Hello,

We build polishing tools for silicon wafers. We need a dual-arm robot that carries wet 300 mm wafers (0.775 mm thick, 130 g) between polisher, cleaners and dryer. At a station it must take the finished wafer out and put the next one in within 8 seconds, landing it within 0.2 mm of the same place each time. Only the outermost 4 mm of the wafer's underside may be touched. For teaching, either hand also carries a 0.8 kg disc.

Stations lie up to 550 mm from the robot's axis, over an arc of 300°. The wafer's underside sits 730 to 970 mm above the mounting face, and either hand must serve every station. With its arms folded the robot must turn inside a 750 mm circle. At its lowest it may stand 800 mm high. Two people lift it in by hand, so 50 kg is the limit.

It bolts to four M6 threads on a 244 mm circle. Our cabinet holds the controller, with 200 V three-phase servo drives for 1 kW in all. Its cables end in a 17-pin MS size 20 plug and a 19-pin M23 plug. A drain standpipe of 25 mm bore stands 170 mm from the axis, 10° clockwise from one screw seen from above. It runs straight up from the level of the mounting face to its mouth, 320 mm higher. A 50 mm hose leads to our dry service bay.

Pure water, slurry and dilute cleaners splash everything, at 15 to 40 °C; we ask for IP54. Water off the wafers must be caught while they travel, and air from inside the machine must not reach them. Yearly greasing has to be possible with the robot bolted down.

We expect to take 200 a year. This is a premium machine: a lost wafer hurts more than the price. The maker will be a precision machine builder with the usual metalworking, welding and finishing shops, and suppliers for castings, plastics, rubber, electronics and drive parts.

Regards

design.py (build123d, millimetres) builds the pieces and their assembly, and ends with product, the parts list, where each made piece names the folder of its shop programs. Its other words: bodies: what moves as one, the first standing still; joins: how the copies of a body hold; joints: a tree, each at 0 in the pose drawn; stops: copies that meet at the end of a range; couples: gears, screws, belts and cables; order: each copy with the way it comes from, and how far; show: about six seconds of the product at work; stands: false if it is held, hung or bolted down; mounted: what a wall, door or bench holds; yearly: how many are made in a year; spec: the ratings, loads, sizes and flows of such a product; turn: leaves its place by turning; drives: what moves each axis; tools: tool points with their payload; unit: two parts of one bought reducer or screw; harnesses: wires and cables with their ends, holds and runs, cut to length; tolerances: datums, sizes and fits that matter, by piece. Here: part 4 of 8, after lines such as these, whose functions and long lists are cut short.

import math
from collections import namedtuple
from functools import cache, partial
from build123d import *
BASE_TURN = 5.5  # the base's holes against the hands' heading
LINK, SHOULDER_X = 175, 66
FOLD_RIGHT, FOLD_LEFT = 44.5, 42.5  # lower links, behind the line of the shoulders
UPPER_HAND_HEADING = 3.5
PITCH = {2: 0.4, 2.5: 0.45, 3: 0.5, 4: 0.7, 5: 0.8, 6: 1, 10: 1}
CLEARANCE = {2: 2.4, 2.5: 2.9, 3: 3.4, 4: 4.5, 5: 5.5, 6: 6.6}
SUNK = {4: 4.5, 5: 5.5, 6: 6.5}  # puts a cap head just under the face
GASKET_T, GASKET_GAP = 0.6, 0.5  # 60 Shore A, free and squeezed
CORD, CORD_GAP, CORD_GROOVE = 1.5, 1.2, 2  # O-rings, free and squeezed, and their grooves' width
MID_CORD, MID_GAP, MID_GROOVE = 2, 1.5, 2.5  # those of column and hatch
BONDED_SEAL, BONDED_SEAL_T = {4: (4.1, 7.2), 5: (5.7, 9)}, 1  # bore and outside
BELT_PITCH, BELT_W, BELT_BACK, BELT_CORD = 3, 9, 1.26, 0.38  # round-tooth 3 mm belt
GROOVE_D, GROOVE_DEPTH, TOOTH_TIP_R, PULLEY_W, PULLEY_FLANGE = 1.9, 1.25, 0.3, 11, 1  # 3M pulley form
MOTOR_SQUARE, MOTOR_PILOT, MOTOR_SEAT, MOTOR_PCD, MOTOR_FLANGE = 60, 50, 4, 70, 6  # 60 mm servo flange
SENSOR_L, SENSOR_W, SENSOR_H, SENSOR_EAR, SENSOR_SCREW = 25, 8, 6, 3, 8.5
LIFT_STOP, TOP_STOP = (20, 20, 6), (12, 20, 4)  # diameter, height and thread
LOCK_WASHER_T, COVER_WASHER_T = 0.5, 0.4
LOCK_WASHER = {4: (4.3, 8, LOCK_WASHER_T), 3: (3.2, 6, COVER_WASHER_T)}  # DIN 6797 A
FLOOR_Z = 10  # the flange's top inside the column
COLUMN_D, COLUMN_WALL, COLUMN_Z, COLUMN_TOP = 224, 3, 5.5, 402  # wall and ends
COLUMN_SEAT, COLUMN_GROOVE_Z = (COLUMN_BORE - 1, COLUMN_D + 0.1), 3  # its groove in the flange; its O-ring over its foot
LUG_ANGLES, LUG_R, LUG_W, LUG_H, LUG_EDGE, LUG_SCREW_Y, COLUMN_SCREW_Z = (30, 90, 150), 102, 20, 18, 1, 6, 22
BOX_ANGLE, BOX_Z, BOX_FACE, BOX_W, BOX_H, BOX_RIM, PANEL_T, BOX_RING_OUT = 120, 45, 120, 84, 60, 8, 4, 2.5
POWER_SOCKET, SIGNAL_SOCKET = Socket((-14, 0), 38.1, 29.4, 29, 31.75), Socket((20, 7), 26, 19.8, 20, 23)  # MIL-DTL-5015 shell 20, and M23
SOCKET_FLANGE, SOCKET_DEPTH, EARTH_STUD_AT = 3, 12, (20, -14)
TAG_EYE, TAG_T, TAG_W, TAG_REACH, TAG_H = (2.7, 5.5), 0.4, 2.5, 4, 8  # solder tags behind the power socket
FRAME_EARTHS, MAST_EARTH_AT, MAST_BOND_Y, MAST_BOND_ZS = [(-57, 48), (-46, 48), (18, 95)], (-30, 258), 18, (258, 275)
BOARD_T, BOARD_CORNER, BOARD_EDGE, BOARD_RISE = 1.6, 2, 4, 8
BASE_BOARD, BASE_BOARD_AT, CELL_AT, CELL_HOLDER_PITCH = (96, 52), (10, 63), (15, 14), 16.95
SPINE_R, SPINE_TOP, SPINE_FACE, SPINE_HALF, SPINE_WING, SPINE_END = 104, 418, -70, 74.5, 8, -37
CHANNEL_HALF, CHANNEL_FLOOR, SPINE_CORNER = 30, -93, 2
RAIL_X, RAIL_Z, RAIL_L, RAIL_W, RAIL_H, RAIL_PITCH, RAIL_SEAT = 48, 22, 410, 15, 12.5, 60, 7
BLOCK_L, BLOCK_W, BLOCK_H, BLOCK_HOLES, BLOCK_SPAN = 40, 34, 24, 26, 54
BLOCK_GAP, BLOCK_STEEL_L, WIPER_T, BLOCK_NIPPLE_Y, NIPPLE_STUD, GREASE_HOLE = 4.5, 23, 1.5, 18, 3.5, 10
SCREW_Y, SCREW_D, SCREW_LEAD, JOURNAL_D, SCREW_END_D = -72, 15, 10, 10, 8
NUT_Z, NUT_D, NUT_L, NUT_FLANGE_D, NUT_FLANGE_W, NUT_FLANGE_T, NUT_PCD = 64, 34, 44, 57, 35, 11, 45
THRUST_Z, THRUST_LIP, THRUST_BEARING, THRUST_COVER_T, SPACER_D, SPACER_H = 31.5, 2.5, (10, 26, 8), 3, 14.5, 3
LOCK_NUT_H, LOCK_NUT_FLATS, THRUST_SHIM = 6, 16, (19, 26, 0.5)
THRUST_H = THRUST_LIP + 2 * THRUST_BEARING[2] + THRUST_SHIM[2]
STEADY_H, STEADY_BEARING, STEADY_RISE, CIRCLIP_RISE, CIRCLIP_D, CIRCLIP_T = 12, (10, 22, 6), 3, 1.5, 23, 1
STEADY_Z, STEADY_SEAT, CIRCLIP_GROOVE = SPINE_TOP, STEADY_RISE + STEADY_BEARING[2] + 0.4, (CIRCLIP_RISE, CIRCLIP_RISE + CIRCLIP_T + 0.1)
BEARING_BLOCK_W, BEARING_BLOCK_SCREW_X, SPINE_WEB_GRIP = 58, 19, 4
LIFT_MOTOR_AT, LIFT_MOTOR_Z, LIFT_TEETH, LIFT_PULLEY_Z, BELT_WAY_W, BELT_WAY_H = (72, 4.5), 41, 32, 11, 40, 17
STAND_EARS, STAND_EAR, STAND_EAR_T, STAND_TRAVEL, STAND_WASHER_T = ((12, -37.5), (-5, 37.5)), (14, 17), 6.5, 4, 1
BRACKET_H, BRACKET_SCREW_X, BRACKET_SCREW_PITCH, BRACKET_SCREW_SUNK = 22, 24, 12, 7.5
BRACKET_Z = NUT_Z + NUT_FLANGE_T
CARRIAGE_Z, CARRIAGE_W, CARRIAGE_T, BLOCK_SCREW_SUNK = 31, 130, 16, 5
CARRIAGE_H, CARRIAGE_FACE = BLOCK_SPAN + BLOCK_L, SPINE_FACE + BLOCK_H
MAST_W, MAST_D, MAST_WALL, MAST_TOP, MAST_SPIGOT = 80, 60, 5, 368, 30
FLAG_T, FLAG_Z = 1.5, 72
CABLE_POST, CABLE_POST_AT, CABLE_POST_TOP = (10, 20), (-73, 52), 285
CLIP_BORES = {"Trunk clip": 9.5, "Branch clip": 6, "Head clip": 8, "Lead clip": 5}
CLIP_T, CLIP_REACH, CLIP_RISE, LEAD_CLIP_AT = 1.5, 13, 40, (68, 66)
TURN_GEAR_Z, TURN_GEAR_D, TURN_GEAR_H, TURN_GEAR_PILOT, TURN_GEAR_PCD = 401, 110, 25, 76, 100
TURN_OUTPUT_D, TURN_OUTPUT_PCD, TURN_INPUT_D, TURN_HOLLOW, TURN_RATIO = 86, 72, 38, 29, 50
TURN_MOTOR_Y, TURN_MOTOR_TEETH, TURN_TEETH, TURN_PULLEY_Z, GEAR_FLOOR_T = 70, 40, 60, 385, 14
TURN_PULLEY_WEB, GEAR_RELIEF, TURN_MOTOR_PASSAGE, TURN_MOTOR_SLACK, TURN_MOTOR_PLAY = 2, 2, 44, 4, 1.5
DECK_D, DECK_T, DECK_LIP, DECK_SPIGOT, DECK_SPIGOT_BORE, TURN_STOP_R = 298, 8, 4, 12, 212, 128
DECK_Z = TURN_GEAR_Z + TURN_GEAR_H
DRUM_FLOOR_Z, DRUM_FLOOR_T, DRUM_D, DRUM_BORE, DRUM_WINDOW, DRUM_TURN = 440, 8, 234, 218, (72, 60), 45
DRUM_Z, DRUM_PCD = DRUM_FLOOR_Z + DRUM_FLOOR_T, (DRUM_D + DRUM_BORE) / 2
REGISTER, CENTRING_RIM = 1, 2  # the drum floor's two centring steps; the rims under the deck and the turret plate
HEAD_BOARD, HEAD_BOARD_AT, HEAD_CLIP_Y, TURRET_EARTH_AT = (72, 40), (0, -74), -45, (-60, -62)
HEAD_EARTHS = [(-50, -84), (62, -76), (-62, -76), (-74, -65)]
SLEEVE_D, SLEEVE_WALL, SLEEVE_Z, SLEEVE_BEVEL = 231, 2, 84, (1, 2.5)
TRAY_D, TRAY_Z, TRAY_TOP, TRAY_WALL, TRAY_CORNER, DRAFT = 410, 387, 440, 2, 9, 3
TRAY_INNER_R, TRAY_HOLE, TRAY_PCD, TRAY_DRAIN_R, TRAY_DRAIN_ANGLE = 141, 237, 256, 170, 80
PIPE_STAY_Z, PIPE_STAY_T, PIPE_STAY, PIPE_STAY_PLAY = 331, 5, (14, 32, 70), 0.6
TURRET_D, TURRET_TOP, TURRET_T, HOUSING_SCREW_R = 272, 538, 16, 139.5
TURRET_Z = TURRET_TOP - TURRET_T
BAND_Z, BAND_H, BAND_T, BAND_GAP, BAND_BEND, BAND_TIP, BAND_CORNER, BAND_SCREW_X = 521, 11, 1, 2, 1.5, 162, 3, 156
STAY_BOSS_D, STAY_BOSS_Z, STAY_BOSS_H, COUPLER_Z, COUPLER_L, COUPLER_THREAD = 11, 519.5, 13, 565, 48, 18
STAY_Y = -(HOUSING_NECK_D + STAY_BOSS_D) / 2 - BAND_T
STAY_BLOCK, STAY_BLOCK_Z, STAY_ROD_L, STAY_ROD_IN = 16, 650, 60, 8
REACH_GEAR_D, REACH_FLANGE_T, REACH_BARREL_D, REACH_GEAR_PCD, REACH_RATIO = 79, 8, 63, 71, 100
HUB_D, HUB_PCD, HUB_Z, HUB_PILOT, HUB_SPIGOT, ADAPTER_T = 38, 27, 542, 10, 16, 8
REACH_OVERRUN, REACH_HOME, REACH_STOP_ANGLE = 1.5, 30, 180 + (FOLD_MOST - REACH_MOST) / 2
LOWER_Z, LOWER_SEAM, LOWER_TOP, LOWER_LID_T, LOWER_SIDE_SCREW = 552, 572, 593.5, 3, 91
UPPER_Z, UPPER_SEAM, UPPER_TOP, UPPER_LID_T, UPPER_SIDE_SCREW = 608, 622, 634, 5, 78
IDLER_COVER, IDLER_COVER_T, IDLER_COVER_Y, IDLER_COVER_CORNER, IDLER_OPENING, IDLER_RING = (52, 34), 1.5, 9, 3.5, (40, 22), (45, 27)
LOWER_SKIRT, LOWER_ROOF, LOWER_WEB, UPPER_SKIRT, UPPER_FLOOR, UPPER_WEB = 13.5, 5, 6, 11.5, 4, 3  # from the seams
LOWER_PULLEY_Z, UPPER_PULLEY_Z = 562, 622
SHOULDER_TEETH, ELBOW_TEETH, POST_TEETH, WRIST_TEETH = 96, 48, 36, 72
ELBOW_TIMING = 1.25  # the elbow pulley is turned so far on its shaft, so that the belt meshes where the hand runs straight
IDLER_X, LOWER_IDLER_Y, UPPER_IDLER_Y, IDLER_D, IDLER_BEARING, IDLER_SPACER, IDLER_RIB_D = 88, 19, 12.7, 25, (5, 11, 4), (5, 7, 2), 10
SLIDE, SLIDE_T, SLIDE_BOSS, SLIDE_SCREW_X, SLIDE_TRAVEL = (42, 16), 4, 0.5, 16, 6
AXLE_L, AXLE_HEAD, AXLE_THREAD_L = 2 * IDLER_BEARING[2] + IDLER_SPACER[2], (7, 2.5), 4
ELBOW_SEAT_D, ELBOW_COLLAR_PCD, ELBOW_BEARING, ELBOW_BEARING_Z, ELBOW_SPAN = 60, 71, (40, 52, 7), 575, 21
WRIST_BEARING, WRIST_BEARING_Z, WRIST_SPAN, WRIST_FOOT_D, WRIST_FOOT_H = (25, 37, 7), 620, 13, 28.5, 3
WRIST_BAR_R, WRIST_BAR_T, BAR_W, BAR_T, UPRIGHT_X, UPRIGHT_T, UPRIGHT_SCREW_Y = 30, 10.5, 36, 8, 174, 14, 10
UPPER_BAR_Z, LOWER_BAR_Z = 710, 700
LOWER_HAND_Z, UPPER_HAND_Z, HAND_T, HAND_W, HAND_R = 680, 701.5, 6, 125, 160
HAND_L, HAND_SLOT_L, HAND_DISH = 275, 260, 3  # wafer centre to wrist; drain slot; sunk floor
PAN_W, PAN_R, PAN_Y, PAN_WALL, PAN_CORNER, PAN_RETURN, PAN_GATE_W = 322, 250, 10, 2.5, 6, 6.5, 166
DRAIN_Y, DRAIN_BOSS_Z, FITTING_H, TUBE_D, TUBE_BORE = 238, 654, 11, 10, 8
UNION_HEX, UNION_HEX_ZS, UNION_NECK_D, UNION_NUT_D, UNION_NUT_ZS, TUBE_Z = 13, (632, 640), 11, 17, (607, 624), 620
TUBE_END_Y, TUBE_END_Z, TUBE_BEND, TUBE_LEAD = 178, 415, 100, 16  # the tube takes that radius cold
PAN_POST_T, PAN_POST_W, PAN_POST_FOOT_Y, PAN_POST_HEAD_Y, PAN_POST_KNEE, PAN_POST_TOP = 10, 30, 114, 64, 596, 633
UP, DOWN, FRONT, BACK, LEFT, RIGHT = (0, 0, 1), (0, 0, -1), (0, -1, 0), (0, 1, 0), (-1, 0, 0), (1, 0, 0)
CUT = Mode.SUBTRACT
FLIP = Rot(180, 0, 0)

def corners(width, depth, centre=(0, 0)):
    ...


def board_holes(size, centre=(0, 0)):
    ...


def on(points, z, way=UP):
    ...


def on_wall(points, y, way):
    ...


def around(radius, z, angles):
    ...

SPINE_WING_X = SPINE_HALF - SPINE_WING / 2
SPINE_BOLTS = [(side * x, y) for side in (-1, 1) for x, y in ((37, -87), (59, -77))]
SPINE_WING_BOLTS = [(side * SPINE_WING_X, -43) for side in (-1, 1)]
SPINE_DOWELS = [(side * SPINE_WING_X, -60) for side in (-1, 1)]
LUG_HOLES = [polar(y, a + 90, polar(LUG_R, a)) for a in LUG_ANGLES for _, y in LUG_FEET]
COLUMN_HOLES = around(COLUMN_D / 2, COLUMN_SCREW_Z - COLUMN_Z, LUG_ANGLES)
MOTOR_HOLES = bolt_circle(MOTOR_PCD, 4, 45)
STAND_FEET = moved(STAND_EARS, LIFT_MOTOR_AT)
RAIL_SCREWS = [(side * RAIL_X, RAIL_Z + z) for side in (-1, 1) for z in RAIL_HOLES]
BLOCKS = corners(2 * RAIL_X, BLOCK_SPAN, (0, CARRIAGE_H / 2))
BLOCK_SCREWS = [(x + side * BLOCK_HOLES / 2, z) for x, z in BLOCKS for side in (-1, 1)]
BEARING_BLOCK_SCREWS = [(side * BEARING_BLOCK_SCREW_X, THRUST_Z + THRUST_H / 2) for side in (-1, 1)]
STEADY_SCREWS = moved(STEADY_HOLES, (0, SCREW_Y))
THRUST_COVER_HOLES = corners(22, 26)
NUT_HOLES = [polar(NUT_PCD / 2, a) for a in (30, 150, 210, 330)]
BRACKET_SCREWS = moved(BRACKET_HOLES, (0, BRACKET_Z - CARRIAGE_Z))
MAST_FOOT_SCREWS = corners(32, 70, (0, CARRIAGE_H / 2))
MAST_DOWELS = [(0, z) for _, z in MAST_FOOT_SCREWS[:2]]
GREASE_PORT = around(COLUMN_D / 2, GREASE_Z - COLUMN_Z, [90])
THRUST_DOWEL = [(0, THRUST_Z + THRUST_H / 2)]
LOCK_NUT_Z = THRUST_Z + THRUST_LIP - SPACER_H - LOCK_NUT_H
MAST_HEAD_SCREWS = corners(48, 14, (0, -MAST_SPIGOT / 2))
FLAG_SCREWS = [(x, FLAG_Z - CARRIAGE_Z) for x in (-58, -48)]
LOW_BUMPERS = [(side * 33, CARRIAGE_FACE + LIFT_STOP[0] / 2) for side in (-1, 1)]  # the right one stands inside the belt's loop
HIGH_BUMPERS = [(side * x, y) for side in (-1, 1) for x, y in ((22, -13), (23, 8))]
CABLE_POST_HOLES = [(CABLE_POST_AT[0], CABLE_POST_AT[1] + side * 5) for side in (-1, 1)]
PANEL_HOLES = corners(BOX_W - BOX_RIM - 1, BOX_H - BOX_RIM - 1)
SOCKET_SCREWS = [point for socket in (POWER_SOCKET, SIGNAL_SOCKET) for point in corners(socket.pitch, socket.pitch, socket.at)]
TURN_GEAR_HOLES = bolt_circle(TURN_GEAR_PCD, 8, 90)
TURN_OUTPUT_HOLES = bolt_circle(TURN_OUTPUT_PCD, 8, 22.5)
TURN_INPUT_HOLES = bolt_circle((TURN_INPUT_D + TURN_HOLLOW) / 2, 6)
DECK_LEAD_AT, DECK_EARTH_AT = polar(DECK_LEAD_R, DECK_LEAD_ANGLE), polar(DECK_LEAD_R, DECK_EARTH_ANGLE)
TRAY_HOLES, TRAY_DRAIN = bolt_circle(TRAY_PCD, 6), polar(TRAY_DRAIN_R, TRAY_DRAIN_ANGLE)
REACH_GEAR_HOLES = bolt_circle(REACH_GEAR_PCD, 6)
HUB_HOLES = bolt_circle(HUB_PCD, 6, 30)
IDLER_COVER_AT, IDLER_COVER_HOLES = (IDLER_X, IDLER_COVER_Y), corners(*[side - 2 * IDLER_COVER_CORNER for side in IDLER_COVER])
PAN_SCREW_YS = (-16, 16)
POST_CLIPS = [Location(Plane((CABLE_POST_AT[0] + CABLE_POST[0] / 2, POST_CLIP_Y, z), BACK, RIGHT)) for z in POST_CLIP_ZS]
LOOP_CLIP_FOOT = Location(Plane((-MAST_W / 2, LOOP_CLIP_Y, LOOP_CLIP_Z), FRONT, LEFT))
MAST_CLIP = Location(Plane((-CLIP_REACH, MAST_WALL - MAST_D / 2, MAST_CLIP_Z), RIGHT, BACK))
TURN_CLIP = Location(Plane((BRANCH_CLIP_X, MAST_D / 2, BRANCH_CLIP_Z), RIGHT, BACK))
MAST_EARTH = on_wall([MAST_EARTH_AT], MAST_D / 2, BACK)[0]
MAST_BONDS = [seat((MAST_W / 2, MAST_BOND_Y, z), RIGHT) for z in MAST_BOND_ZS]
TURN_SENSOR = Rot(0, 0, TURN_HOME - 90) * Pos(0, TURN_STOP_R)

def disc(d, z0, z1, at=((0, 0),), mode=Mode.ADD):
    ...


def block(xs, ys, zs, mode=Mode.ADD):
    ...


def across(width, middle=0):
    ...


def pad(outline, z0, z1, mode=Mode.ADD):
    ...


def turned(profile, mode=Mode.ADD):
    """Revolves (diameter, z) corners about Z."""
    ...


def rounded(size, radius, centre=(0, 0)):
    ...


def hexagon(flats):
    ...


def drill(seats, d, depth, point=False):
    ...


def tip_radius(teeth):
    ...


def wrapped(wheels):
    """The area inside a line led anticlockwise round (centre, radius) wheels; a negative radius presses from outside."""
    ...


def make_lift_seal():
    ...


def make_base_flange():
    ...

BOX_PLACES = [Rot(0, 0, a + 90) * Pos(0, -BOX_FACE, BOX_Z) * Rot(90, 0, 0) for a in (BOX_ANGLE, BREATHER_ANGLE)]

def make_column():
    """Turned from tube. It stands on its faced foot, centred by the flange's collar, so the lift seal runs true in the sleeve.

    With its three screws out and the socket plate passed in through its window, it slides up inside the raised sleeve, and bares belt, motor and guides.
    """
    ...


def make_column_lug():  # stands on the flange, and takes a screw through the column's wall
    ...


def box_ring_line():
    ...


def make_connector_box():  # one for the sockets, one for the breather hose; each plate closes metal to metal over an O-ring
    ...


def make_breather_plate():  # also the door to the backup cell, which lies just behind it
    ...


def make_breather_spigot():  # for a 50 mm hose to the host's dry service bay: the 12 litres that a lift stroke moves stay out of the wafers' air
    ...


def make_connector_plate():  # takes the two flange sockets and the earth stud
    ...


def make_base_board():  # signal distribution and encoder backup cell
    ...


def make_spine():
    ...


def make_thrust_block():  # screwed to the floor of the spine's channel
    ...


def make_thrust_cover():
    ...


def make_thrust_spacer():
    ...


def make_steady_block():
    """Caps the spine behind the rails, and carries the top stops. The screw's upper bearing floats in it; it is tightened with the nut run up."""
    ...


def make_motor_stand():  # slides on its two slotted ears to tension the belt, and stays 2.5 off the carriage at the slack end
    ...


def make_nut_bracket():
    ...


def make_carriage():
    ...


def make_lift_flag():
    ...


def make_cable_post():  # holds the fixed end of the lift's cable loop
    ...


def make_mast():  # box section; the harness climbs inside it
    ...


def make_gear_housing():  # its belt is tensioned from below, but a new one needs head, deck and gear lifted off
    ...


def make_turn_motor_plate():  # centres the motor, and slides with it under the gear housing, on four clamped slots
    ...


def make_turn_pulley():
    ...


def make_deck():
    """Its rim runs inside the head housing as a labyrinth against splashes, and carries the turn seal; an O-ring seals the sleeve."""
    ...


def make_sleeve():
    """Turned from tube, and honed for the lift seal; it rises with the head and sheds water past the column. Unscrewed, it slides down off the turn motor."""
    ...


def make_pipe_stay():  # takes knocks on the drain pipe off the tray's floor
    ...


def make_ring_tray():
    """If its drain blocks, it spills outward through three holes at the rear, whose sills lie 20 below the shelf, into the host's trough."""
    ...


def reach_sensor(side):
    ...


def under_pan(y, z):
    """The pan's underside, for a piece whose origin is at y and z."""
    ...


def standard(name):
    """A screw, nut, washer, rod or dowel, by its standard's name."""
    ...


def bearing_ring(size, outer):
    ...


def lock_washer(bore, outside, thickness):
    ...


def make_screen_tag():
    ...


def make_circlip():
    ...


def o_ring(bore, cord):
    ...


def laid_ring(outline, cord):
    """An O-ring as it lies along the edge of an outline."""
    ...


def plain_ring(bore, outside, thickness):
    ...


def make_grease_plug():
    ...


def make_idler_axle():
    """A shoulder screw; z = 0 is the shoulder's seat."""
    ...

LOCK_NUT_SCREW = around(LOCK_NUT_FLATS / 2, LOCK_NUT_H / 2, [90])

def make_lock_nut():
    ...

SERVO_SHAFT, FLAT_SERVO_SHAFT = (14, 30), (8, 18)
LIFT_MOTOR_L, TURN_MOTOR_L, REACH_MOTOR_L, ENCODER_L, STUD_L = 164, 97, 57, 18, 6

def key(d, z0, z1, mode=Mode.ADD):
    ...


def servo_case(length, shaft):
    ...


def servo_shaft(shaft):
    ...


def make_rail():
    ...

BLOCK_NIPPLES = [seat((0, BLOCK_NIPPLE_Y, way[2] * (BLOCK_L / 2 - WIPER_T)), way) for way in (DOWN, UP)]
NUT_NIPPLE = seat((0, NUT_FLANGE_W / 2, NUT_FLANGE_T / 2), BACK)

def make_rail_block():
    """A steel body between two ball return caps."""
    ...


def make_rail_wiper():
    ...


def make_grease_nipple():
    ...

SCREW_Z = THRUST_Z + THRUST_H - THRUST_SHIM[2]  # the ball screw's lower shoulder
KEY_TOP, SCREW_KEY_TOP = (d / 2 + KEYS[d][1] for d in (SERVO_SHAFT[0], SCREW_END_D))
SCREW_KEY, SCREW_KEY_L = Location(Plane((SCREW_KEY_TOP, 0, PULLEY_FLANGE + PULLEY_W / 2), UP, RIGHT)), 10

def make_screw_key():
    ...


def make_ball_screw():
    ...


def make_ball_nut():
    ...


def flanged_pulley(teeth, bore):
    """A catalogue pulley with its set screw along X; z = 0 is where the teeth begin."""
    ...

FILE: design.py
def belt(wheels):  # its back only, without the teeth
    with BuildPart() as loop:
        pad(wrapped([(centre, r + BELT_BACK) for centre, r in wheels]), *across(BELT_W))
        pad(wrapped(wheels), *across(BELT_W), CUT)
    return loop.part


IDLER_R = -IDLER_D / 2 - BELT_BACK
LIFT_BELT = [((0, SCREW_Y), tip_radius(LIFT_TEETH)), (LIFT_MOTOR_AT, tip_radius(LIFT_TEETH))]
TURN_BELT = [((0, 0), tip_radius(TURN_TEETH)), ((0, TURN_MOTOR_Y), tip_radius(TURN_MOTOR_TEETH))]
LOWER_BELT = [((0, 0), tip_radius(SHOULDER_TEETH)), ((LINK, 0), tip_radius(ELBOW_TEETH)), ((IDLER_X, LOWER_IDLER_Y), IDLER_R)]
UPPER_BELT = [((0, 0), tip_radius(POST_TEETH)), ((LINK, 0), tip_radius(WRIST_TEETH)), ((IDLER_X, UPPER_IDLER_Y), IDLER_R)]
TURN_OUTPUT_TOP, REACH_OUTPUT_TOP, GEAR_THREAD = DRUM_FLOOR_Z + REGISTER - TURN_GEAR_Z, HUB_Z - TURRET_Z, 10.5
TURN_INPUT_FOOT = TURN_PULLEY_Z + TURN_PULLEY_WEB - TURN_GEAR_Z


def make_turn_gear_case():
    with BuildPart() as case:
        disc(TURN_GEAR_D, 0, TURN_GEAR_H)
        disc(TURN_GEAR_PILOT, -3, 0)
        disc(TURN_OUTPUT_D + 0.1, 8, TURN_GEAR_H, mode=CUT)
        disc(TURN_INPUT_D + 0.1, -3, 8, mode=CUT)
        disc(CLEARANCE[4], 0, TURN_GEAR_H, TURN_GEAR_HOLES, CUT)
    return case.part


def make_turn_gear_output():
    with BuildPart() as output:
        disc(TURN_OUTPUT_D, 8, TURN_OUTPUT_TOP)
        disc(TURN_INPUT_D + 0.1, 8, TURN_OUTPUT_TOP, mode=CUT)
        drill(on(TURN_OUTPUT_HOLES, TURN_OUTPUT_TOP), 5, GEAR_THREAD)
    return output.part


def make_turn_gear_input():
    foot = TURN_INPUT_FOOT
    with BuildPart() as shaft:
        disc(TURN_INPUT_D, foot, TURN_OUTPUT_TOP - 4)
        disc(TURN_HOLLOW, foot, TURN_OUTPUT_TOP, mode=CUT)
        drill(on(TURN_INPUT_HOLES, foot, DOWN), 2.5, 7)
    return shaft.part


def make_reach_gear_case():
    with BuildPart() as case:
        disc(REACH_GEAR_D, -REACH_FLANGE_T, 0)
        disc(REACH_BARREL_D, 0, REACH_OUTPUT_TOP - 1)
        disc(MOTOR_PILOT, -REACH_FLANGE_T - 2, 0)
        disc(HUB_D + 0.1, 4, REACH_OUTPUT_TOP, mode=CUT)
        disc(32.1, -REACH_FLANGE_T - 2, 4, mode=CUT)
        disc(CLEARANCE[4], -REACH_FLANGE_T, 0, REACH_GEAR_HOLES, CUT)
    return case.part


def make_reach_gear_output():
    with BuildPart() as output:
        disc(HUB_D, 4, REACH_OUTPUT_TOP)
        disc(HUB_PILOT, REACH_OUTPUT_TOP - 4, REACH_OUTPUT_TOP, mode=CUT)
        drill(on(HUB_HOLES, REACH_OUTPUT_TOP), 5, GEAR_THREAD)
    return output.part


def make_reach_gear_input():
    with BuildPart() as cam:
        disc(32, -REACH_FLANGE_T - 2, 4)
        disc(FLAT_SERVO_SHAFT[0], -REACH_FLANGE_T - 2, 4, mode=CUT)
        key(FLAT_SERVO_SHAFT[0], -REACH_FLANGE_T - 2, 4, CUT)
    return cam.part


def make_home_sensor():
    with BuildPart() as sensor:
        block(across(SENSOR_L), across(SENSOR_W), (0, SENSOR_EAR))
        block((-SENSOR_L / 2, SENSOR_SCREW - 4), across(SENSOR_W), (0, SENSOR_H))
        disc(3.2, 0, SENSOR_EAR, [(SENSOR_SCREW, 0)], CUT)
    return sensor.part


def bumper(d, height, thread):
    with BuildPart() as stop:
        disc(d, 0, height)
        chamfer(stop.edges().group_by(Axis.Z)[-1], 0.5)
        disc(thread, -1.5 * thread, 0)
    return stop.part


def pillar(thread, flats, height):
    with BuildPart() as spacer:
        pad(hexagon(flats), 0, height)
        disc(thread, 1 - STUD_L, 0)
        disc(thread, height - 2 * thread, height, mode=CUT)
    return spacer.part


def cable_clip(bore):
    outside = bore / 2 + CLIP_T
    with BuildPart() as clip:
        block((-5, CLIP_REACH), across(12), (0, CLIP_T))
        with Locations(Pos(CLIP_REACH, 0, outside) * Rot(90, 0, 0)):
            Cylinder(outside, 12)
            Cylinder(bore / 2, 12, mode=CUT)
        disc(CLEARANCE[4], 0, CLIP_T, mode=CUT)
    return clip.part


def flange_socket(size):
    with BuildPart() as socket:
        pad(rounded((size.square, size.square), 3), 0, SOCKET_FLANGE)
        disc(size.hole - 0.4, -SOCKET_DEPTH, 10)
        disc(size.thread, 10, 22)
        disc(size.thread - 4, 10.5, 22, mode=CUT)
        disc(CLEARANCE[2.5], 0, SOCKET_FLANGE, corners(size.pitch, size.pitch), CUT)
    return socket.part


def make_drain_fitting():
    with BuildPart() as fitting:
        disc(10, 0, 5)
        pad(hexagon(14), -7, 0)
        disc(13, -FITTING_H, 0)
        disc(TUBE_D, -FITTING_H, -2, mode=CUT)
        disc(TUBE_BORE - 1, -2, 5, mode=CUT)
    return fitting.part


def make_drain_union():
    """Its stem goes into the push-in fitting, and its nut grips the tube, whose end is z = 0."""
    stem = DRAIN_BOSS_Z - 2 - TUBE_Z
    (hex_low, hex_high), (nut_low, nut_high) = ([z - TUBE_Z for z in zs] for zs in (UNION_HEX_ZS, UNION_NUT_ZS))
    with BuildPart() as union:
        turned([(TUBE_D, nut_low), (UNION_NUT_D - 3, nut_low), (UNION_NUT_D, nut_low + 2), (UNION_NUT_D, nut_high), (UNION_NECK_D, nut_high),
                (UNION_NECK_D, hex_high), (TUBE_D, hex_high), (TUBE_D, stem), (0, stem), (0, 0), (TUBE_D, 0)])
        pad(hexagon(UNION_HEX), hex_low, hex_high)
        disc(TUBE_BORE - 1, 0, stem, mode=CUT)
    return union.part


def make_drain_tube():
    """Stock tube, sprung into an S between its union and its guide."""
    jog, drop = TUBE_END_Y - DRAIN_Y, TUBE_END_Z - TUBE_Z
    fall = math.sqrt(TUBE_BEND**2 - (TUBE_BEND + jog / 2) ** 2)
    with BuildPart() as tube:
        with BuildLine(Plane.YZ):
            entry = Line((0, 0), (0, -TUBE_LEAD))
            inward = TangentArc(entry @ 1, (jog / 2, -TUBE_LEAD - fall), tangent=entry % 1)
            downward = TangentArc(inward @ 1, (jog, -TUBE_LEAD - 2 * fall), tangent=inward % 1)
            Line(downward @ 1, (jog, drop))
        with BuildSketch():
            Circle(TUBE_D / 2)
            Circle(TUBE_BORE / 2, mode=CUT)
        sweep()
    return tube.part


# ================================================================ where everything stands
BASE = Rot(0, 0, BASE_TURN)
ARMS = {"right": (1, FOLD_RIGHT), "left": (-1, FOLD_LEFT)}
LEVELS = ("Lower", "Upper")
HAND_Z = {"right": LOWER_HAND_Z, "left": UPPER_HAND_Z}
BAR_Z = {"right": LOWER_BAR_Z, "left": UPPER_BAR_Z}
HEADING = {"right": 0, "left": UPPER_HAND_HEADING}
WASHER_T, NUT_H = 0.8, 3.2


def lifted(z):
    return Pos(0, 0, z)


def shoulder(arm):
    return Pos(ARMS[arm][0] * SHOULDER_X, 0)


def lower(arm):
    side, fold = ARMS[arm]
    return shoulder(arm) * Rot(0, 0, 90 - side * (90 - fold))


def elbow(arm):
    return lower(arm) * Pos(LINK, 0)


def upper(arm):
    side, fold = ARMS[arm]
    return elbow(arm) * Rot(0, 0, side * (180 - 2 * fold))


def elbow_pulley(arm):
    return upper(arm) * Rot(0, 0, ELBOW_TIMING) * lifted(LOWER_PULLEY_Z)


def tip(arm):
    return upper(arm) * Pos(LINK, 0)


def wrist(arm):
    side, fold = ARMS[arm]
    return tip(arm) * Rot(0, 0, -side * (180 - fold))


def hand_root(arm):
    return wrist(arm) * Pos(-SHOULDER_X, 0)


def upright_foot(arm):
    return hand_root(arm) * Pos(UPRIGHT_X, 0)


def hand_pivot(arm):
    return hand_root(arm) * Rot(0, 0, 90 - 90 * ARMS[arm][0]) * lifted(HAND_Z[arm])


def hand(arm):
    return hand_pivot(arm) * Rot(0, 0, HEADING[arm]) * Pos(0, -HAND_L)


def lower_slide(arm):
    return lower(arm) * Pos(IDLER_X, LOWER_IDLER_Y, LOWER_SEAM + LOWER_ROOF) * FLIP


def upper_slide(arm):
    return upper(arm) * Pos(IDLER_X, UPPER_IDLER_Y, UPPER_SEAM - UPPER_FLOOR)


def idler_cover(arm):
    return upper(arm) * Pos(*IDLER_COVER_AT, UPPER_TOP + UPPER_LID_T - IDLER_COVER_T)


def reach_motor(arm):
    return shoulder(arm) * lifted(TURRET_Z - REACH_FLANGE_T - ADAPTER_T) * Rot(0, 0, -90)


def at(body, frame, places=(Location(),)):
    """Copies on one body, as (body, place)."""
    return [(body, frame * place) for place in places]


def both(body, frame, places=(Location(),)):
    """Copies on the right arm, then on the left; {} in the body's name is the arm."""
    return [copy for arm in ARMS for copy in at(body.format(arm), frame(arm), places)]


def set_screw(radius, length):
    """The seat of a pulley's set screw whose tip bears at that radius."""
    return around(radius + length, PULLEY_W / 2, [0])


HEAD = Location()
BALL_SCREW = BASE * Pos(0, SCREW_Y)
LIFT_MOTOR = BASE * Pos(*LIFT_MOTOR_AT, LIFT_MOTOR_Z) * Rot(0, 0, 90) * FLIP
TURN_MOTOR = BASE * Pos(0, TURN_MOTOR_Y, MAST_TOP)
SCREW_PULLEY = BALL_SCREW * lifted(LIFT_PULLEY_Z + PULLEY_FLANGE)
LIFT_MOTOR_PULLEY = LIFT_MOTOR * lifted(LIFT_MOTOR_Z - LIFT_PULLEY_Z - PULLEY_FLANGE - PULLEY_W)
TURN_MOTOR_PULLEY = TURN_MOTOR * lifted(TURN_PULLEY_Z - MAST_TOP)
CARRIAGE = BASE * lifted(CARRIAGE_Z)
COLUMN, SLEEVE = BASE * lifted(COLUMN_Z), BASE * lifted(SLEEVE_Z)
PANEL, BREATHER = (BASE * place for place in BOX_PLACES)
PLATE_SEATS = [plate * place for plate in (PANEL, BREATHER) for place in on(PANEL_HOLES, PANEL_T)]
SQUEEZED = (GASKET_GAP - GASKET_T) / 2
SENSORS = (at("frame", BASE * Location(Plane((-SPINE_WING_X, SPINE_END, FLAG_Z), UP, BACK))) + at("carriage", BASE * TURN_SENSOR * lifted(DECK_Z + DECK_T))
           + at("head", lifted(TURRET_TOP), [reach_sensor(1), reach_sensor(-1)]))
HEAD_CLIP_FOOT, LEAD_CLIP_FOOT = Pos(-CLIP_REACH, HEAD_CLIP_Y, DRUM_Z), BASE * Pos(*LEAD_CLIP_AT, FLOOR_Z) * Rot(0, 0, -125)
EARTH_STUD = PANEL * Pos(*EARTH_STUD_AT) * FLIP
SCREEN_TAGS = [Location(Plane((*corner, 0), (0, -corner[1], 0), DOWN)) for corner in corners(POWER_SOCKET.pitch, POWER_SOCKET.pitch, POWER_SOCKET.at)]
# Base flange, mast and drum floor are the earth bars: each wire has a lug and a screw of its own there, on a spot masked from the anodising
EARTH_POINTS = {
    **dict(zip(("frame earth", "mast bond", "lift earth"), at("frame", BASE, on(FRAME_EARTHS, FLOOR_Z)))),
    **dict(zip(("mast earth", "turn earth", "deck bond", "deck earth"), at("carriage", BASE, [MAST_EARTH, *MAST_BONDS, Pos(*DECK_EARTH_AT, DECK_Z + DECK_T)]))),
    **dict(zip(("head earth", "right earth", "left earth", "turret bond", "turret earth"),
               at("head", HEAD, on(HEAD_EARTHS, DRUM_Z) + on([TURRET_EARTH_AT], TURRET_Z, DOWN)))),
}
EARTH_SCREWS = list(EARTH_POINTS.values())
TRUNK_CLIPS = at("frame", BASE, POST_CLIPS) + at("carriage", BASE, [LOOP_CLIP_FOOT * lifted(CLIP_RISE), MAST_CLIP])
BRANCH_CLIPS, HEAD_CLIPS = at("carriage", BASE * TURN_CLIP), at("head", HEAD_CLIP_FOOT * lifted(CLIP_RISE))
LEAD_CLIPS = at("frame", LEAD_CLIP_FOOT * lifted(CLIP_RISE))
THRUST_RINGS = [lifted(THRUST_Z + THRUST_LIP + k * THRUST_BEARING[2]) for k in range(2)]
ELBOW_RINGS = [lifted(ELBOW_BEARING_Z + k * ELBOW_SPAN) for k in range(2)]
WRIST_RINGS = [lifted(WRIST_BEARING_Z + k * WRIST_SPAN) for k in range(2)]
IDLER_RINGS = [lifted(SLIDE_T + SLIDE_BOSS + k * (AXLE_L - IDLER_BEARING[2])) for k in range(2)]
IDLER_MIDDLE = [IDLER_RINGS[0] * lifted(IDLER_BEARING[2])]
IDLER_AXLE = [lifted(SLIDE_T + SLIDE_BOSS)]
REACH_STOPS = [Pos(side * SHOULDER_X, 0, TURRET_TOP) * Rot(0, 0, 90 + side * (REACH_STOP_ANGLE - 90)) for side in (1, -1)]
BANDS = [lifted(BAND_Z) * Rot(0, 0, a) for a in (0, 180)]
BAND_LUG = BAND_GAP / 2 + BAND_T
STAY = Pos(0, STAY_Y)
STAY_NUTS = (STAY_BOSS_Z + STAY_BOSS_H, COUPLER_Z - NUT_H, COUPLER_Z + COUPLER_L, STAY_BLOCK_Z - 2 * NUT_H, STAY_BLOCK_Z - NUT_H)
PAN_SEATS = [Pos(0, PAN_POST_HEAD_Y) * under_pan(PAN_POST_HEAD_Y, 0) * Pos(0, y, PAN_WALL) for y in PAN_SCREW_YS]


# ================================================================ pin-outs
def pair_nets(axis):
    """An encoder's data pair, and its screen on frame ground."""
    return [f"{axis}_A", f"{axis}_B", "FG"]


def encoder_nets(axis):
    return ["+5V", "GND", "VBAT", *pair_nets(axis)]


def sensor_nets(axis):
    return ["+24V", "GND", f"{axis}_HOME"]


AXES = ("LIFT", "TURN", "RIGHT", "LEFT")
HOST_NETS = ["VIN", "GND"] + [net for axis in AXES for net in pair_nets(axis)] + [f"{axis}_HOME" for axis in AXES]
HEAD_NETS = ["+5V", "GND", "VBAT", "+24V", *pair_nets("RIGHT"), *pair_nets("LEFT"), "RIGHT_HOME", "LEFT_HOME"]
TRUNK_NETS = HEAD_NETS + encoder_nets("TURN") + sensor_nets("TURN")

# ================================================================ parts list
Piece = namedtuple("Piece", "shape entry copies")
PIECES = {}
ALUMINIUM = {"material": "aluminium 6061-T6", "finish": "aluminium"}
EXTRUDED = {"material": "aluminium 6063-T6", "finish": "aluminium"}
BLACK_ANODISED = {"material": "aluminium 6061-T6", "finish": "black anodised aluminium"}
COATED = {"material": "aluminium 6061-T6", "finish": "#6b6d68 paint"}  # the coat is PTFE
STAINLESS = {"material": "stainless steel 304", "finish": "stainless steel"}
POLISHED = {"material": "stainless steel 304", "finish": "polished stainless steel"}
FERRITIC = {"material": "stainless steel 430", "finish": "stainless steel"}
PVC = {"material": "PVC", "finish": "#e9e7dc plastic"}
PEEK = {"material": "PEEK", "finish": "#a8a396 plastic"}
PFA = {"material": "PFA", "finish": "clear"}
ACETAL = {"material": "acetal (POM)", "finish": "white plastic"}
FKM = {"material": "rubber FKM", "finish": "black rubber"}
URETHANE = {"material": "rubber PU", "finish": "#c98a2b plastic"}
FR4 = {"material": "FR4", "finish": "green plastic"}


def made(name, shape, stuff, copies, **more):
    PIECES[name] = Piece(shape, {"folder": name.lower().replace(" ", "_"), **stuff, **more}, copies)


def bought(name, sold_as, shape, copies, **more):
    PIECES[name] = Piece(shape, {"bought": sold_as, **more}, copies)


def fastener(name, size, copies, stuff=STAINLESS):
    bought(name, size, partial(standard, size), copies, **stuff)


def bearing(name, sold_as, size, inner, outer):
    bought(f"{name} inner", sold_as, partial(bearing_ring, size, False), inner, material="bearing steel 100Cr6", finish="steel")
    bought(f"{name} outer", sold_as, partial(bearing_ring, size, True), outer, material="bearing steel 100Cr6", finish="steel")


def threads(seats, d, depth, male=False):
    return [{"male": male, "d": d, "pitch": PITCH[d], "from": point(place), "to": point(place * lifted(-depth))} for place in seats]


def point(place):
    return [round(v, 4) for v in place.position]


def heading(place):
    return [round(v, 6) for v in place.z_axis.direction]


def servo(name, sold_as, length, shaft, case_copies, rotor_copies, grams):
    bought(f"{name} case", sold_as, partial(servo_case, length, shaft), case_copies, finish="black paint", material="aluminium A380", grams=grams)
    bought(f"{name} shaft", sold_as, partial(servo_shaft, shaft), rotor_copies, finish="steel", material="steel C45")


def stock_pulley(name, teeth, bore, copies, stuff=ALUMINIUM):
    bought(name, f"timing pulley 3M, {teeth} teeth, 9 mm, flanged, bore {bore}", partial(flanged_pulley, teeth, bore), copies, **stuff,
           threads=threads(around(tip_radius(teeth), PULLEY_W / 2, [0]), 4, tip_radius(teeth) - bore / 2))


def stock_clip(name, copies):
    bought(name, f"P-clip {CLIP_BORES[name]}, M4", partial(cable_clip, CLIP_BORES[name]), copies, material="PA6", finish="black plastic")


def stock_pillar(name, thread, flats, height, copies):
    bought(name, f"hexagon spacer M{thread} x {height}, male-female", partial(pillar, thread, flats, height), copies, **STAINLESS,
           threads=threads(STUD, thread, STUD_L - 1, True) + threads([lifted(height)], thread, 2 * thread))


def stock_ring(name, bore, copies, cord=CORD):
    bought(name, f"ORING {bore:g}x{cord:g}", partial(o_ring, bore, cord), copies, **FKM)


def stock_laid_ring(name, bore, outline, copies, cord=CORD):
    bought(name, f"O-ring, {bore:g} bore, {cord:g} cord, FKM", partial(laid_ring, outline, cord), copies, **FKM)


def stock_lock_washer(name, thread, copies):
    bought(name, f"toothed lock washer DIN 6797 A, M{thread}", partial(lock_washer, *LOCK_WASHER[thread]), copies,
           material="stainless spring steel 301", finish="stainless steel")


def cover_screws(name, size, copies):
    """Screws whose toothed washers bite through a cover's coat and earth it."""
    stock_lock_washer(f"{name} washer", 3, copies)
    fastener(f"{name} screw", size, [(body, place * lifted(COVER_WASHER_T)) for body, place in copies])


def stock_seal(name, thread, copies):
    bought(name, f"bonded sealing washer M{thread}, stainless with FKM", partial(plain_ring, *BONDED_SEAL[thread], BONDED_SEAL_T), copies, **STAINLESS)


def stock_stop(name, size, copies, grams=6):
    d, height, thread = size
    bought(name, f"stop bolt {d} x {height}, M{thread}, urethane on steel", partial(bumper, *size), copies, material="steel C45", finish="#c98a2b plastic",
           grams=grams, threads=threads(STUD, thread, 1.5 * thread, True))


def stock_socket(name, sold_as, size, grams):
    bought(name, sold_as, partial(flange_socket, size), at("frame", PANEL * Pos(*size.at, PANEL_T)), material="zinc", finish="nickel", grams=grams)


def idler_bearings(level, link, idler, slide):
    bearing(f"{level} idler", "shielded ball bearing MR115, 5 x 11 x 4", IDLER_BEARING, both(link, slide, IDLER_RINGS), both(idler, slide, IDLER_RINGS))
    bought(f"{level} idler spacer", "spacer ring 5 x 7 x 2", partial(plain_ring, *IDLER_SPACER), both(link, slide, IDLER_MIDDLE), **STAINLESS)


def stock_axle(name, copies):
    bought(name, "low-head shoulder screw 5 x 10, M4", make_idler_axle, copies, **STAINLESS, threads=threads(STUD, 4, AXLE_THREAD_L, True))


def stock_belt(name, length, wheels, copies):
    bought(name, f"timing belt {length}-3M-9, corded polyurethane", partial(belt, wheels), copies, material="rubber PU", finish="black rubber")


STEEL = {"material": "alloy steel 42CrMo4", "finish": "steel"}
STUD = [Location()]
GUIDE = f"linear guide, size 15, rail {RAIL_L} with two short blocks"
SCREW_SET = "ball screw 15 x 10, ground, with flange nut and machined ends"
TURN_GEAR = "hollow-shaft strain wave reducer, size 25, 50:1, with crossed roller bearing"
REACH_GEAR = "strain wave reducer, size 17, 100:1, with crossed roller bearing"

# Base and column
made("Base flange", make_base_flange, ALUMINIUM, at("frame", BASE))
made("Column", make_column, EXTRUDED, at("frame", COLUMN))
made("Column lug", make_column_lug, ALUMINIUM, at("frame", BASE, [Rot(0, 0, a) * Pos(LUG_R, 0, FLOOR_Z) for a in LUG_ANGLES]))
made("Connector box", make_connector_box, ALUMINIUM, at("frame", BASE, BOX_PLACES))
stock_laid_ring("Connector gasket", 71, box_ring_line, at("frame", BASE, [place * lifted(-MID_GAP / 2) for place in BOX_PLACES]), MID_CORD)
made("Connector plate", make_connector_plate, STAINLESS, at("frame", PANEL))
made("Base board", make_base_board, FR4, at("frame", BASE * Pos(*BASE_BOARD_AT, FLOOR_Z + BOARD_RISE)))
made("Breather plate", make_breather_plate, STAINLESS, at("frame", BREATHER))
made("Breather spigot", make_breather_spigot, STAINLESS, at("frame", BREATHER * lifted(PANEL_T)))
made("Lift seal", make_lift_seal, FKM, at("frame", BASE * lifted(COLUMN_TOP)))
stock_ring("Column seal", COLUMN_D - 2 * MID_CORD, at("frame", COLUMN * lifted(COLUMN_GROOVE_Z)), MID_CORD)
bought("Grease plug", "blanking plug for a 10 mm hole in 3 mm sheet, FKM", make_grease_plug, at("frame", COLUMN, GREASE_PORT), **FKM)
stock_socket("Power socket", "flange socket MS3102R20-29P, 17 pins, 500 V 13 A, with flange seal", POWER_SOCKET, 60)
stock_socket("Signal socket", "M23 flange socket, 19 pins, 60 V 3 A, with flange seal", SIGNAL_SOCKET, 45)
stock_pillar("Base board pillar", 3, 5.5, BOARD_RISE, at("frame", BASE, on(board_holes(BASE_BOARD, BASE_BOARD_AT), FLOOR_Z)))
fastener("Base board screw", "ISO7380 M3x6", at("frame", BASE, on(board_holes(BASE_BOARD, BASE_BOARD_AT), FLOOR_Z + BOARD_RISE + BOARD_T)))
fastener("Lug screw", "ISO10642 M4x20", at("frame", BASE, on(LUG_HOLES, 0, DOWN)))
stock_seal("Column washer", 4, at("frame", COLUMN, COLUMN_HOLES))
fastener("Column screw", "ISO7380 M4x14", at("frame", COLUMN, [place * lifted(BONDED_SEAL_T) for place in COLUMN_HOLES]))
cover_screws("Plate", "ISO7380 M3x10", at("frame", Location(), PLATE_SEATS))
fastener("Socket screw", "ISO4762 M2.5x10", at("frame", PANEL, on(SOCKET_SCREWS, PANEL_T + SOCKET_FLANGE)))
bought("Screen tag", "solder tag M2.5, angled, tinned brass", make_screen_tag, at("frame", PANEL, SCREEN_TAGS), material="brass C260", finish="tin")
fastener("Tag nut", "ISO4032 M2.5", at("frame", PANEL, [place * lifted(TAG_T) for place in SCREEN_TAGS]))
fastener("Earth stud", "ISO4762 M4x12", at("frame", EARTH_STUD * lifted(LOCK_WASHER_T)))
fastener("Earth screw", "ISO4762 M4x6", [(body, place * lifted(LOCK_WASHER_T)) for body, place in EARTH_SCREWS])
stock_lock_washer("Earth lock washer", 4, EARTH_SCREWS + at("frame", EARTH_STUD))
stock_seal("Earth stud washer", 4, at("frame", PANEL, on([EARTH_STUD_AT], PANEL_T)))
fastener("Earth nut", "ISO4032 M4", at("frame", PANEL, on([EARTH_STUD_AT], PANEL_T + BONDED_SEAL_T)))

# Lift
made("Spine", make_spine, EXTRUDED, at("frame", BASE * lifted(FLOOR_Z)))
made("Thrust block", make_thrust_block, ALUMINIUM, at("frame", BALL_SCREW * lifted(THRUST_Z)))
made("Thrust cover", make_thrust_cover, STAINLESS, at("frame", BALL_SCREW * lifted(THRUST_Z + THRUST_H)))
made("Thrust spacer", make_thrust_spacer, STAINLESS, at("ball screw", BALL_SCREW * lifted(THRUST_Z + THRUST_LIP - SPACER_H)))
made("Steady block", make_steady_block, ALUMINIUM, at("frame", BALL_SCREW * lifted(STEADY_Z)))
made("Motor stand", make_motor_stand, ALUMINIUM, at("frame", BASE * Pos(*LIFT_MOTOR_AT, FLOOR_Z)))
made("Nut bracket", make_nut_bracket, ALUMINIUM, at("carriage", BALL_SCREW * lifted(BRACKET_Z)))
made("Carriage", make_carriage, ALUMINIUM, at("carriage", CARRIAGE * Pos(0, CARRIAGE_FACE)))
made("Lift flag", make_lift_flag, FERRITIC, at("carriage", BASE * Pos(FLAG_SCREWS[0][0], -MAST_D / 2, FLAG_Z) * Rot(-90, 0, 0)))
made("Cable post", make_cable_post, ALUMINIUM, at("frame", BASE * Pos(*CABLE_POST_AT, FLOOR_Z)))
made("Mast", make_mast, EXTRUDED, at("carriage", CARRIAGE))
bought("Rail", GUIDE, make_rail, at("frame", BASE, [Pos(side * RAIL_X, SPINE_FACE, RAIL_Z) for side in (-1, 1)]), **STEEL, grams=480)
bought("Rail block", GUIDE, make_rail_block, at("carriage", CARRIAGE, [Pos(x, SPINE_FACE, z) for x, z in BLOCKS]), **STEEL, grams=90,
       threads=threads(on_wall([(side * BLOCK_HOLES / 2, 0) for side in (-1, 1)], BLOCK_H, BACK), 4, 7) + threads(BLOCK_NIPPLES, 3, NIPPLE_STUD + 1))
bought("Rail wiper", GUIDE, make_rail_wiper, at("carriage", CARRIAGE, [Pos(x, SPINE_FACE, z + end) for x, z in BLOCKS for end in across(BLOCK_L - WIPER_T)]),
       material="rubber NBR", finish="#a3261c rubber", grams=1)
bought("Ball screw", SCREW_SET, make_ball_screw, at("ball screw", BALL_SCREW * lifted(SCREW_Z)), **STEEL, grams=480,
       threads=threads([lifted(LOCK_NUT_Z + 7 - SCREW_Z)], JOURNAL_D, 8, True))
bought("Ball nut", SCREW_SET, make_ball_nut, at("carriage", BALL_SCREW * lifted(NUT_Z)), **STEEL, grams=280, threads=threads([NUT_NIPPLE], 3, NIPPLE_STUD + 1))
bought("Screw key", "parallel key DIN 6885 A, 2 x 2 x 10", make_screw_key, at("ball screw", BALL_SCREW * lifted(LIFT_PULLEY_Z) * SCREW_KEY), **STAINLESS)
bought("Grease nipple", "grease nipple M3, straight", make_grease_nipple,
       at("carriage", CARRIAGE, [Pos(x, SPINE_FACE, z) * BLOCK_NIPPLES[k % 2] for k, (x, z) in enumerate(BLOCKS)])
       + at("carriage", BALL_SCREW * lifted(NUT_Z) * NUT_NIPPLE),
       **STAINLESS, threads=threads(STUD, 3, NIPPLE_STUD, True))
bearing("Thrust bearing", "angular contact ball bearing 7000, 10 x 26 x 8", THRUST_BEARING, at("ball screw", BALL_SCREW, THRUST_RINGS),
        at("frame", BALL_SCREW, THRUST_RINGS))
# The shim is picked so that the cover nips the outer rings
bought("Thrust shim", "shim ring DIN 988, 19 x 26 x 0.5", partial(plain_ring, *THRUST_SHIM), at("frame", BALL_SCREW * lifted(SCREW_Z)), **STAINLESS)
bearing("Steady bearing", "BEARING 6900", STEADY_BEARING, at("ball screw", BALL_SCREW * lifted(STEADY_Z + STEADY_RISE)),
        at("frame", BALL_SCREW * lifted(STEADY_Z + STEADY_RISE)))
bought("Steady circlip", "internal circlip DIN 472, 22 x 1", make_circlip, at("frame", BALL_SCREW * lifted(STEADY_Z + CIRCLIP_RISE)),
       material="stainless spring steel 301", finish="stainless steel", flexible=True)
servo("Lift motor", "AC servo motor 200 V 400 W, 60 flange, encoder, thermal protector and 24 V brake", LIFT_MOTOR_L, SERVO_SHAFT, at("frame", LIFT_MOTOR),
      at("lift rotor", LIFT_MOTOR), 1830)
stock_pulley("Screw pulley", LIFT_TEETH, SCREW_END_D, at("ball screw", SCREW_PULLEY), STAINLESS)
stock_pulley("Lift motor pulley", LIFT_TEETH, SERVO_SHAFT[0], at("lift rotor", LIFT_MOTOR_PULLEY))
stock_belt("Lift belt", 306, LIFT_BELT, at("frame", BASE * lifted(LIFT_PULLEY_Z + PULLEY_FLANGE + PULLEY_W / 2)))
# The stops, 90 Shore A, are met 1 mm past each end. From full speed (6.5 J), with the motor still at peak thrust, the lift ends 6.2 mm below
# or 6.5 mm above its range; nothing else meets, and the wipers stay on the rails, for 7.7 mm below and 7 mm above.
stock_stop("Lift stop", LIFT_STOP, at("frame", BASE, on(LOW_BUMPERS, FLOOR_Z)), grams=14)
stock_stop("Top stop", TOP_STOP, at("frame", BALL_SCREW, on(HIGH_BUMPERS, STEADY_Z, DOWN)))
bought("Home sensor", "inductive proximity sensor 24 V, 25 x 8 x 6, range 2.5, with lead", make_home_sensor, SENSORS, material="PBT-GF30",
       finish="black plastic", grams=3)
stock_clip("Trunk clip", TRUNK_CLIPS)
stock_clip("Branch clip", BRANCH_CLIPS)
stock_clip("Head clip", HEAD_CLIPS)
stock_clip("Lead clip", LEAD_CLIPS)
fastener("Cable post screw", "ISO10642 M4x20", at("frame", BASE, on(CABLE_POST_HOLES, 0, DOWN)))
fastener("Sensor screw", "ISO7380 M3x8", [(body, place * Pos(SENSOR_SCREW, 0, SENSOR_EAR)) for body, place in SENSORS])
fastener("Clip screw", "ISO7380 M4x8", [(body, place * lifted(CLIP_T)) for body, place in TRUNK_CLIPS + BRANCH_CLIPS + HEAD_CLIPS + LEAD_CLIPS])
fastener("Spine screw", "ISO4762 M5x16", at("frame", BASE, on(SPINE_BOLTS, SUNK[5], DOWN)))
fastener("Spine wing screw", "ISO4762 M4x16", at("frame", BASE, on(SPINE_WING_BOLTS, SUNK[4], DOWN)))
fastener("Spine dowel", "ISO2338 4x16", at("frame", BASE, on(SPINE_DOWELS, FLOOR_Z - 8)))
fastener("Thrust dowel", "ISO2338 4x12", at("frame", BASE, on_wall(THRUST_DOWEL, CHANNEL_FLOOR - 7.5, BACK)))
fastener("Mast dowel", "ISO2338 5x12", at("carriage", CARRIAGE, on_wall(MAST_DOWELS, -MAST_D / 2 - 7.5, BACK)))
fastener("Rail screw", "ISO4762 M4x16", at("frame", BASE, on_wall(RAIL_SCREWS, SPINE_FACE + RAIL_SEAT, BACK)))
fastener("Bearing block screw", "ISO4762 M5x16", at("frame", BASE, on_wall(BEARING_BLOCK_SCREWS, CHANNEL_FLOOR - SPINE_WEB_GRIP, FRONT)))
fastener("Steady screw", "ISO4762 M6x20", at("frame", BASE, on(STEADY_SCREWS, STEADY_Z + STEADY_H - SUNK[6])))
fastener("Thrust cover screw", "ISO10642 M3x10", at("frame", BALL_SCREW, on(THRUST_COVER_HOLES, THRUST_Z + THRUST_H + THRUST_COVER_T)))
bought("Thrust lock nut", "bearing lock nut M10 x 1, with radial M3 thread", make_lock_nut, at("ball screw", BALL_SCREW * lifted(LOCK_NUT_Z)), **STAINLESS,
       threads=threads([lifted(LOCK_NUT_H)], JOURNAL_D, LOCK_NUT_H) + threads(LOCK_NUT_SCREW, 3, (LOCK_NUT_FLATS - JOURNAL_D) / 2))
fastener("Lock nut set screw", "ISO4026 M3x3", at("ball screw", BALL_SCREW * lifted(LOCK_NUT_Z), LOCK_NUT_SCREW))
fastener("Screw pulley set screw", "ISO4026 M4x8", at("ball screw", SCREW_PULLEY, set_screw(SCREW_KEY_TOP, 8)))
fastener("Lift motor set screw", "ISO4026 M4x4", at("lift rotor", LIFT_MOTOR_PULLEY, set_screw(KEY_TOP, 4)))
fastener("Lift motor screw", "ISO4762 M5x16", at("frame", LIFT_MOTOR, on(MOTOR_HOLES, -MOTOR_FLANGE, DOWN)))
fastener("Stand washer", "ISO7089 M5", at("frame", BASE, on(STAND_FEET, FLOOR_Z + STAND_EAR_T)))
fastener("Stand screw", "ISO4762 M5x16", at("frame", BASE, on(STAND_FEET, FLOOR_Z + STAND_EAR_T + STAND_WASHER_T)))
fastener("Ball nut screw", "ISO7380 M5x20", at("carriage", BALL_SCREW, on(NUT_HOLES, NUT_Z, DOWN)))
fastener("Block screw", "ISO4762 M4x16", at("carriage", CARRIAGE, on_wall(BLOCK_SCREWS, -MAST_D / 2 - BLOCK_SCREW_SUNK, BACK)))
fastener("Nut bracket screw", "ISO4762 M5x16", at("carriage", CARRIAGE, on_wall(BRACKET_SCREWS, -MAST_D / 2 - BRACKET_SCREW_SUNK, BACK)))
fastener("Flag screw", "ISO7380 M3x8", at("carriage", CARRIAGE, on_wall(FLAG_SCREWS, FLAG_T - MAST_D / 2, BACK)))
fastener("Mast foot screw", "ISO4762 M6x16", at("carriage", CARRIAGE, on_wall(MAST_FOOT_SCREWS, MAST_WALL - MAST_D / 2, BACK)))
fastener("Mast head screw", "ISO4762 M6x16", at("carriage", BASE * lifted(MAST_TOP), on_wall(MAST_HEAD_SCREWS, -MAST_D / 2, FRONT)))

# Turning drive, sleeve and ring tray
made("Gear housing", make_gear_housing, ALUMINIUM, at("carriage", BASE * lifted(MAST_TOP)))
made("Turn motor plate", make_turn_motor_plate, ALUMINIUM, at("carriage", TURN_MOTOR))
made("Turn pulley", make_turn_pulley, ALUMINIUM, at("turn input", BASE * lifted(TURN_PULLEY_Z)))
made("Deck", make_deck, BLACK_ANODISED, at("carriage", BASE * lifted(DECK_Z)))
made("Sleeve", make_sleeve, EXTRUDED, at("carriage", SLEEVE))
made("Pipe stay", make_pipe_stay, ALUMINIUM, at("carriage", BASE * Pos(*TRAY_DRAIN, PIPE_STAY_Z) * Rot(0, 0, TRAY_DRAIN_ANGLE)))
made("Ring tray", make_ring_tray, PVC, at("carriage", BASE * lifted(TRAY_Z)))
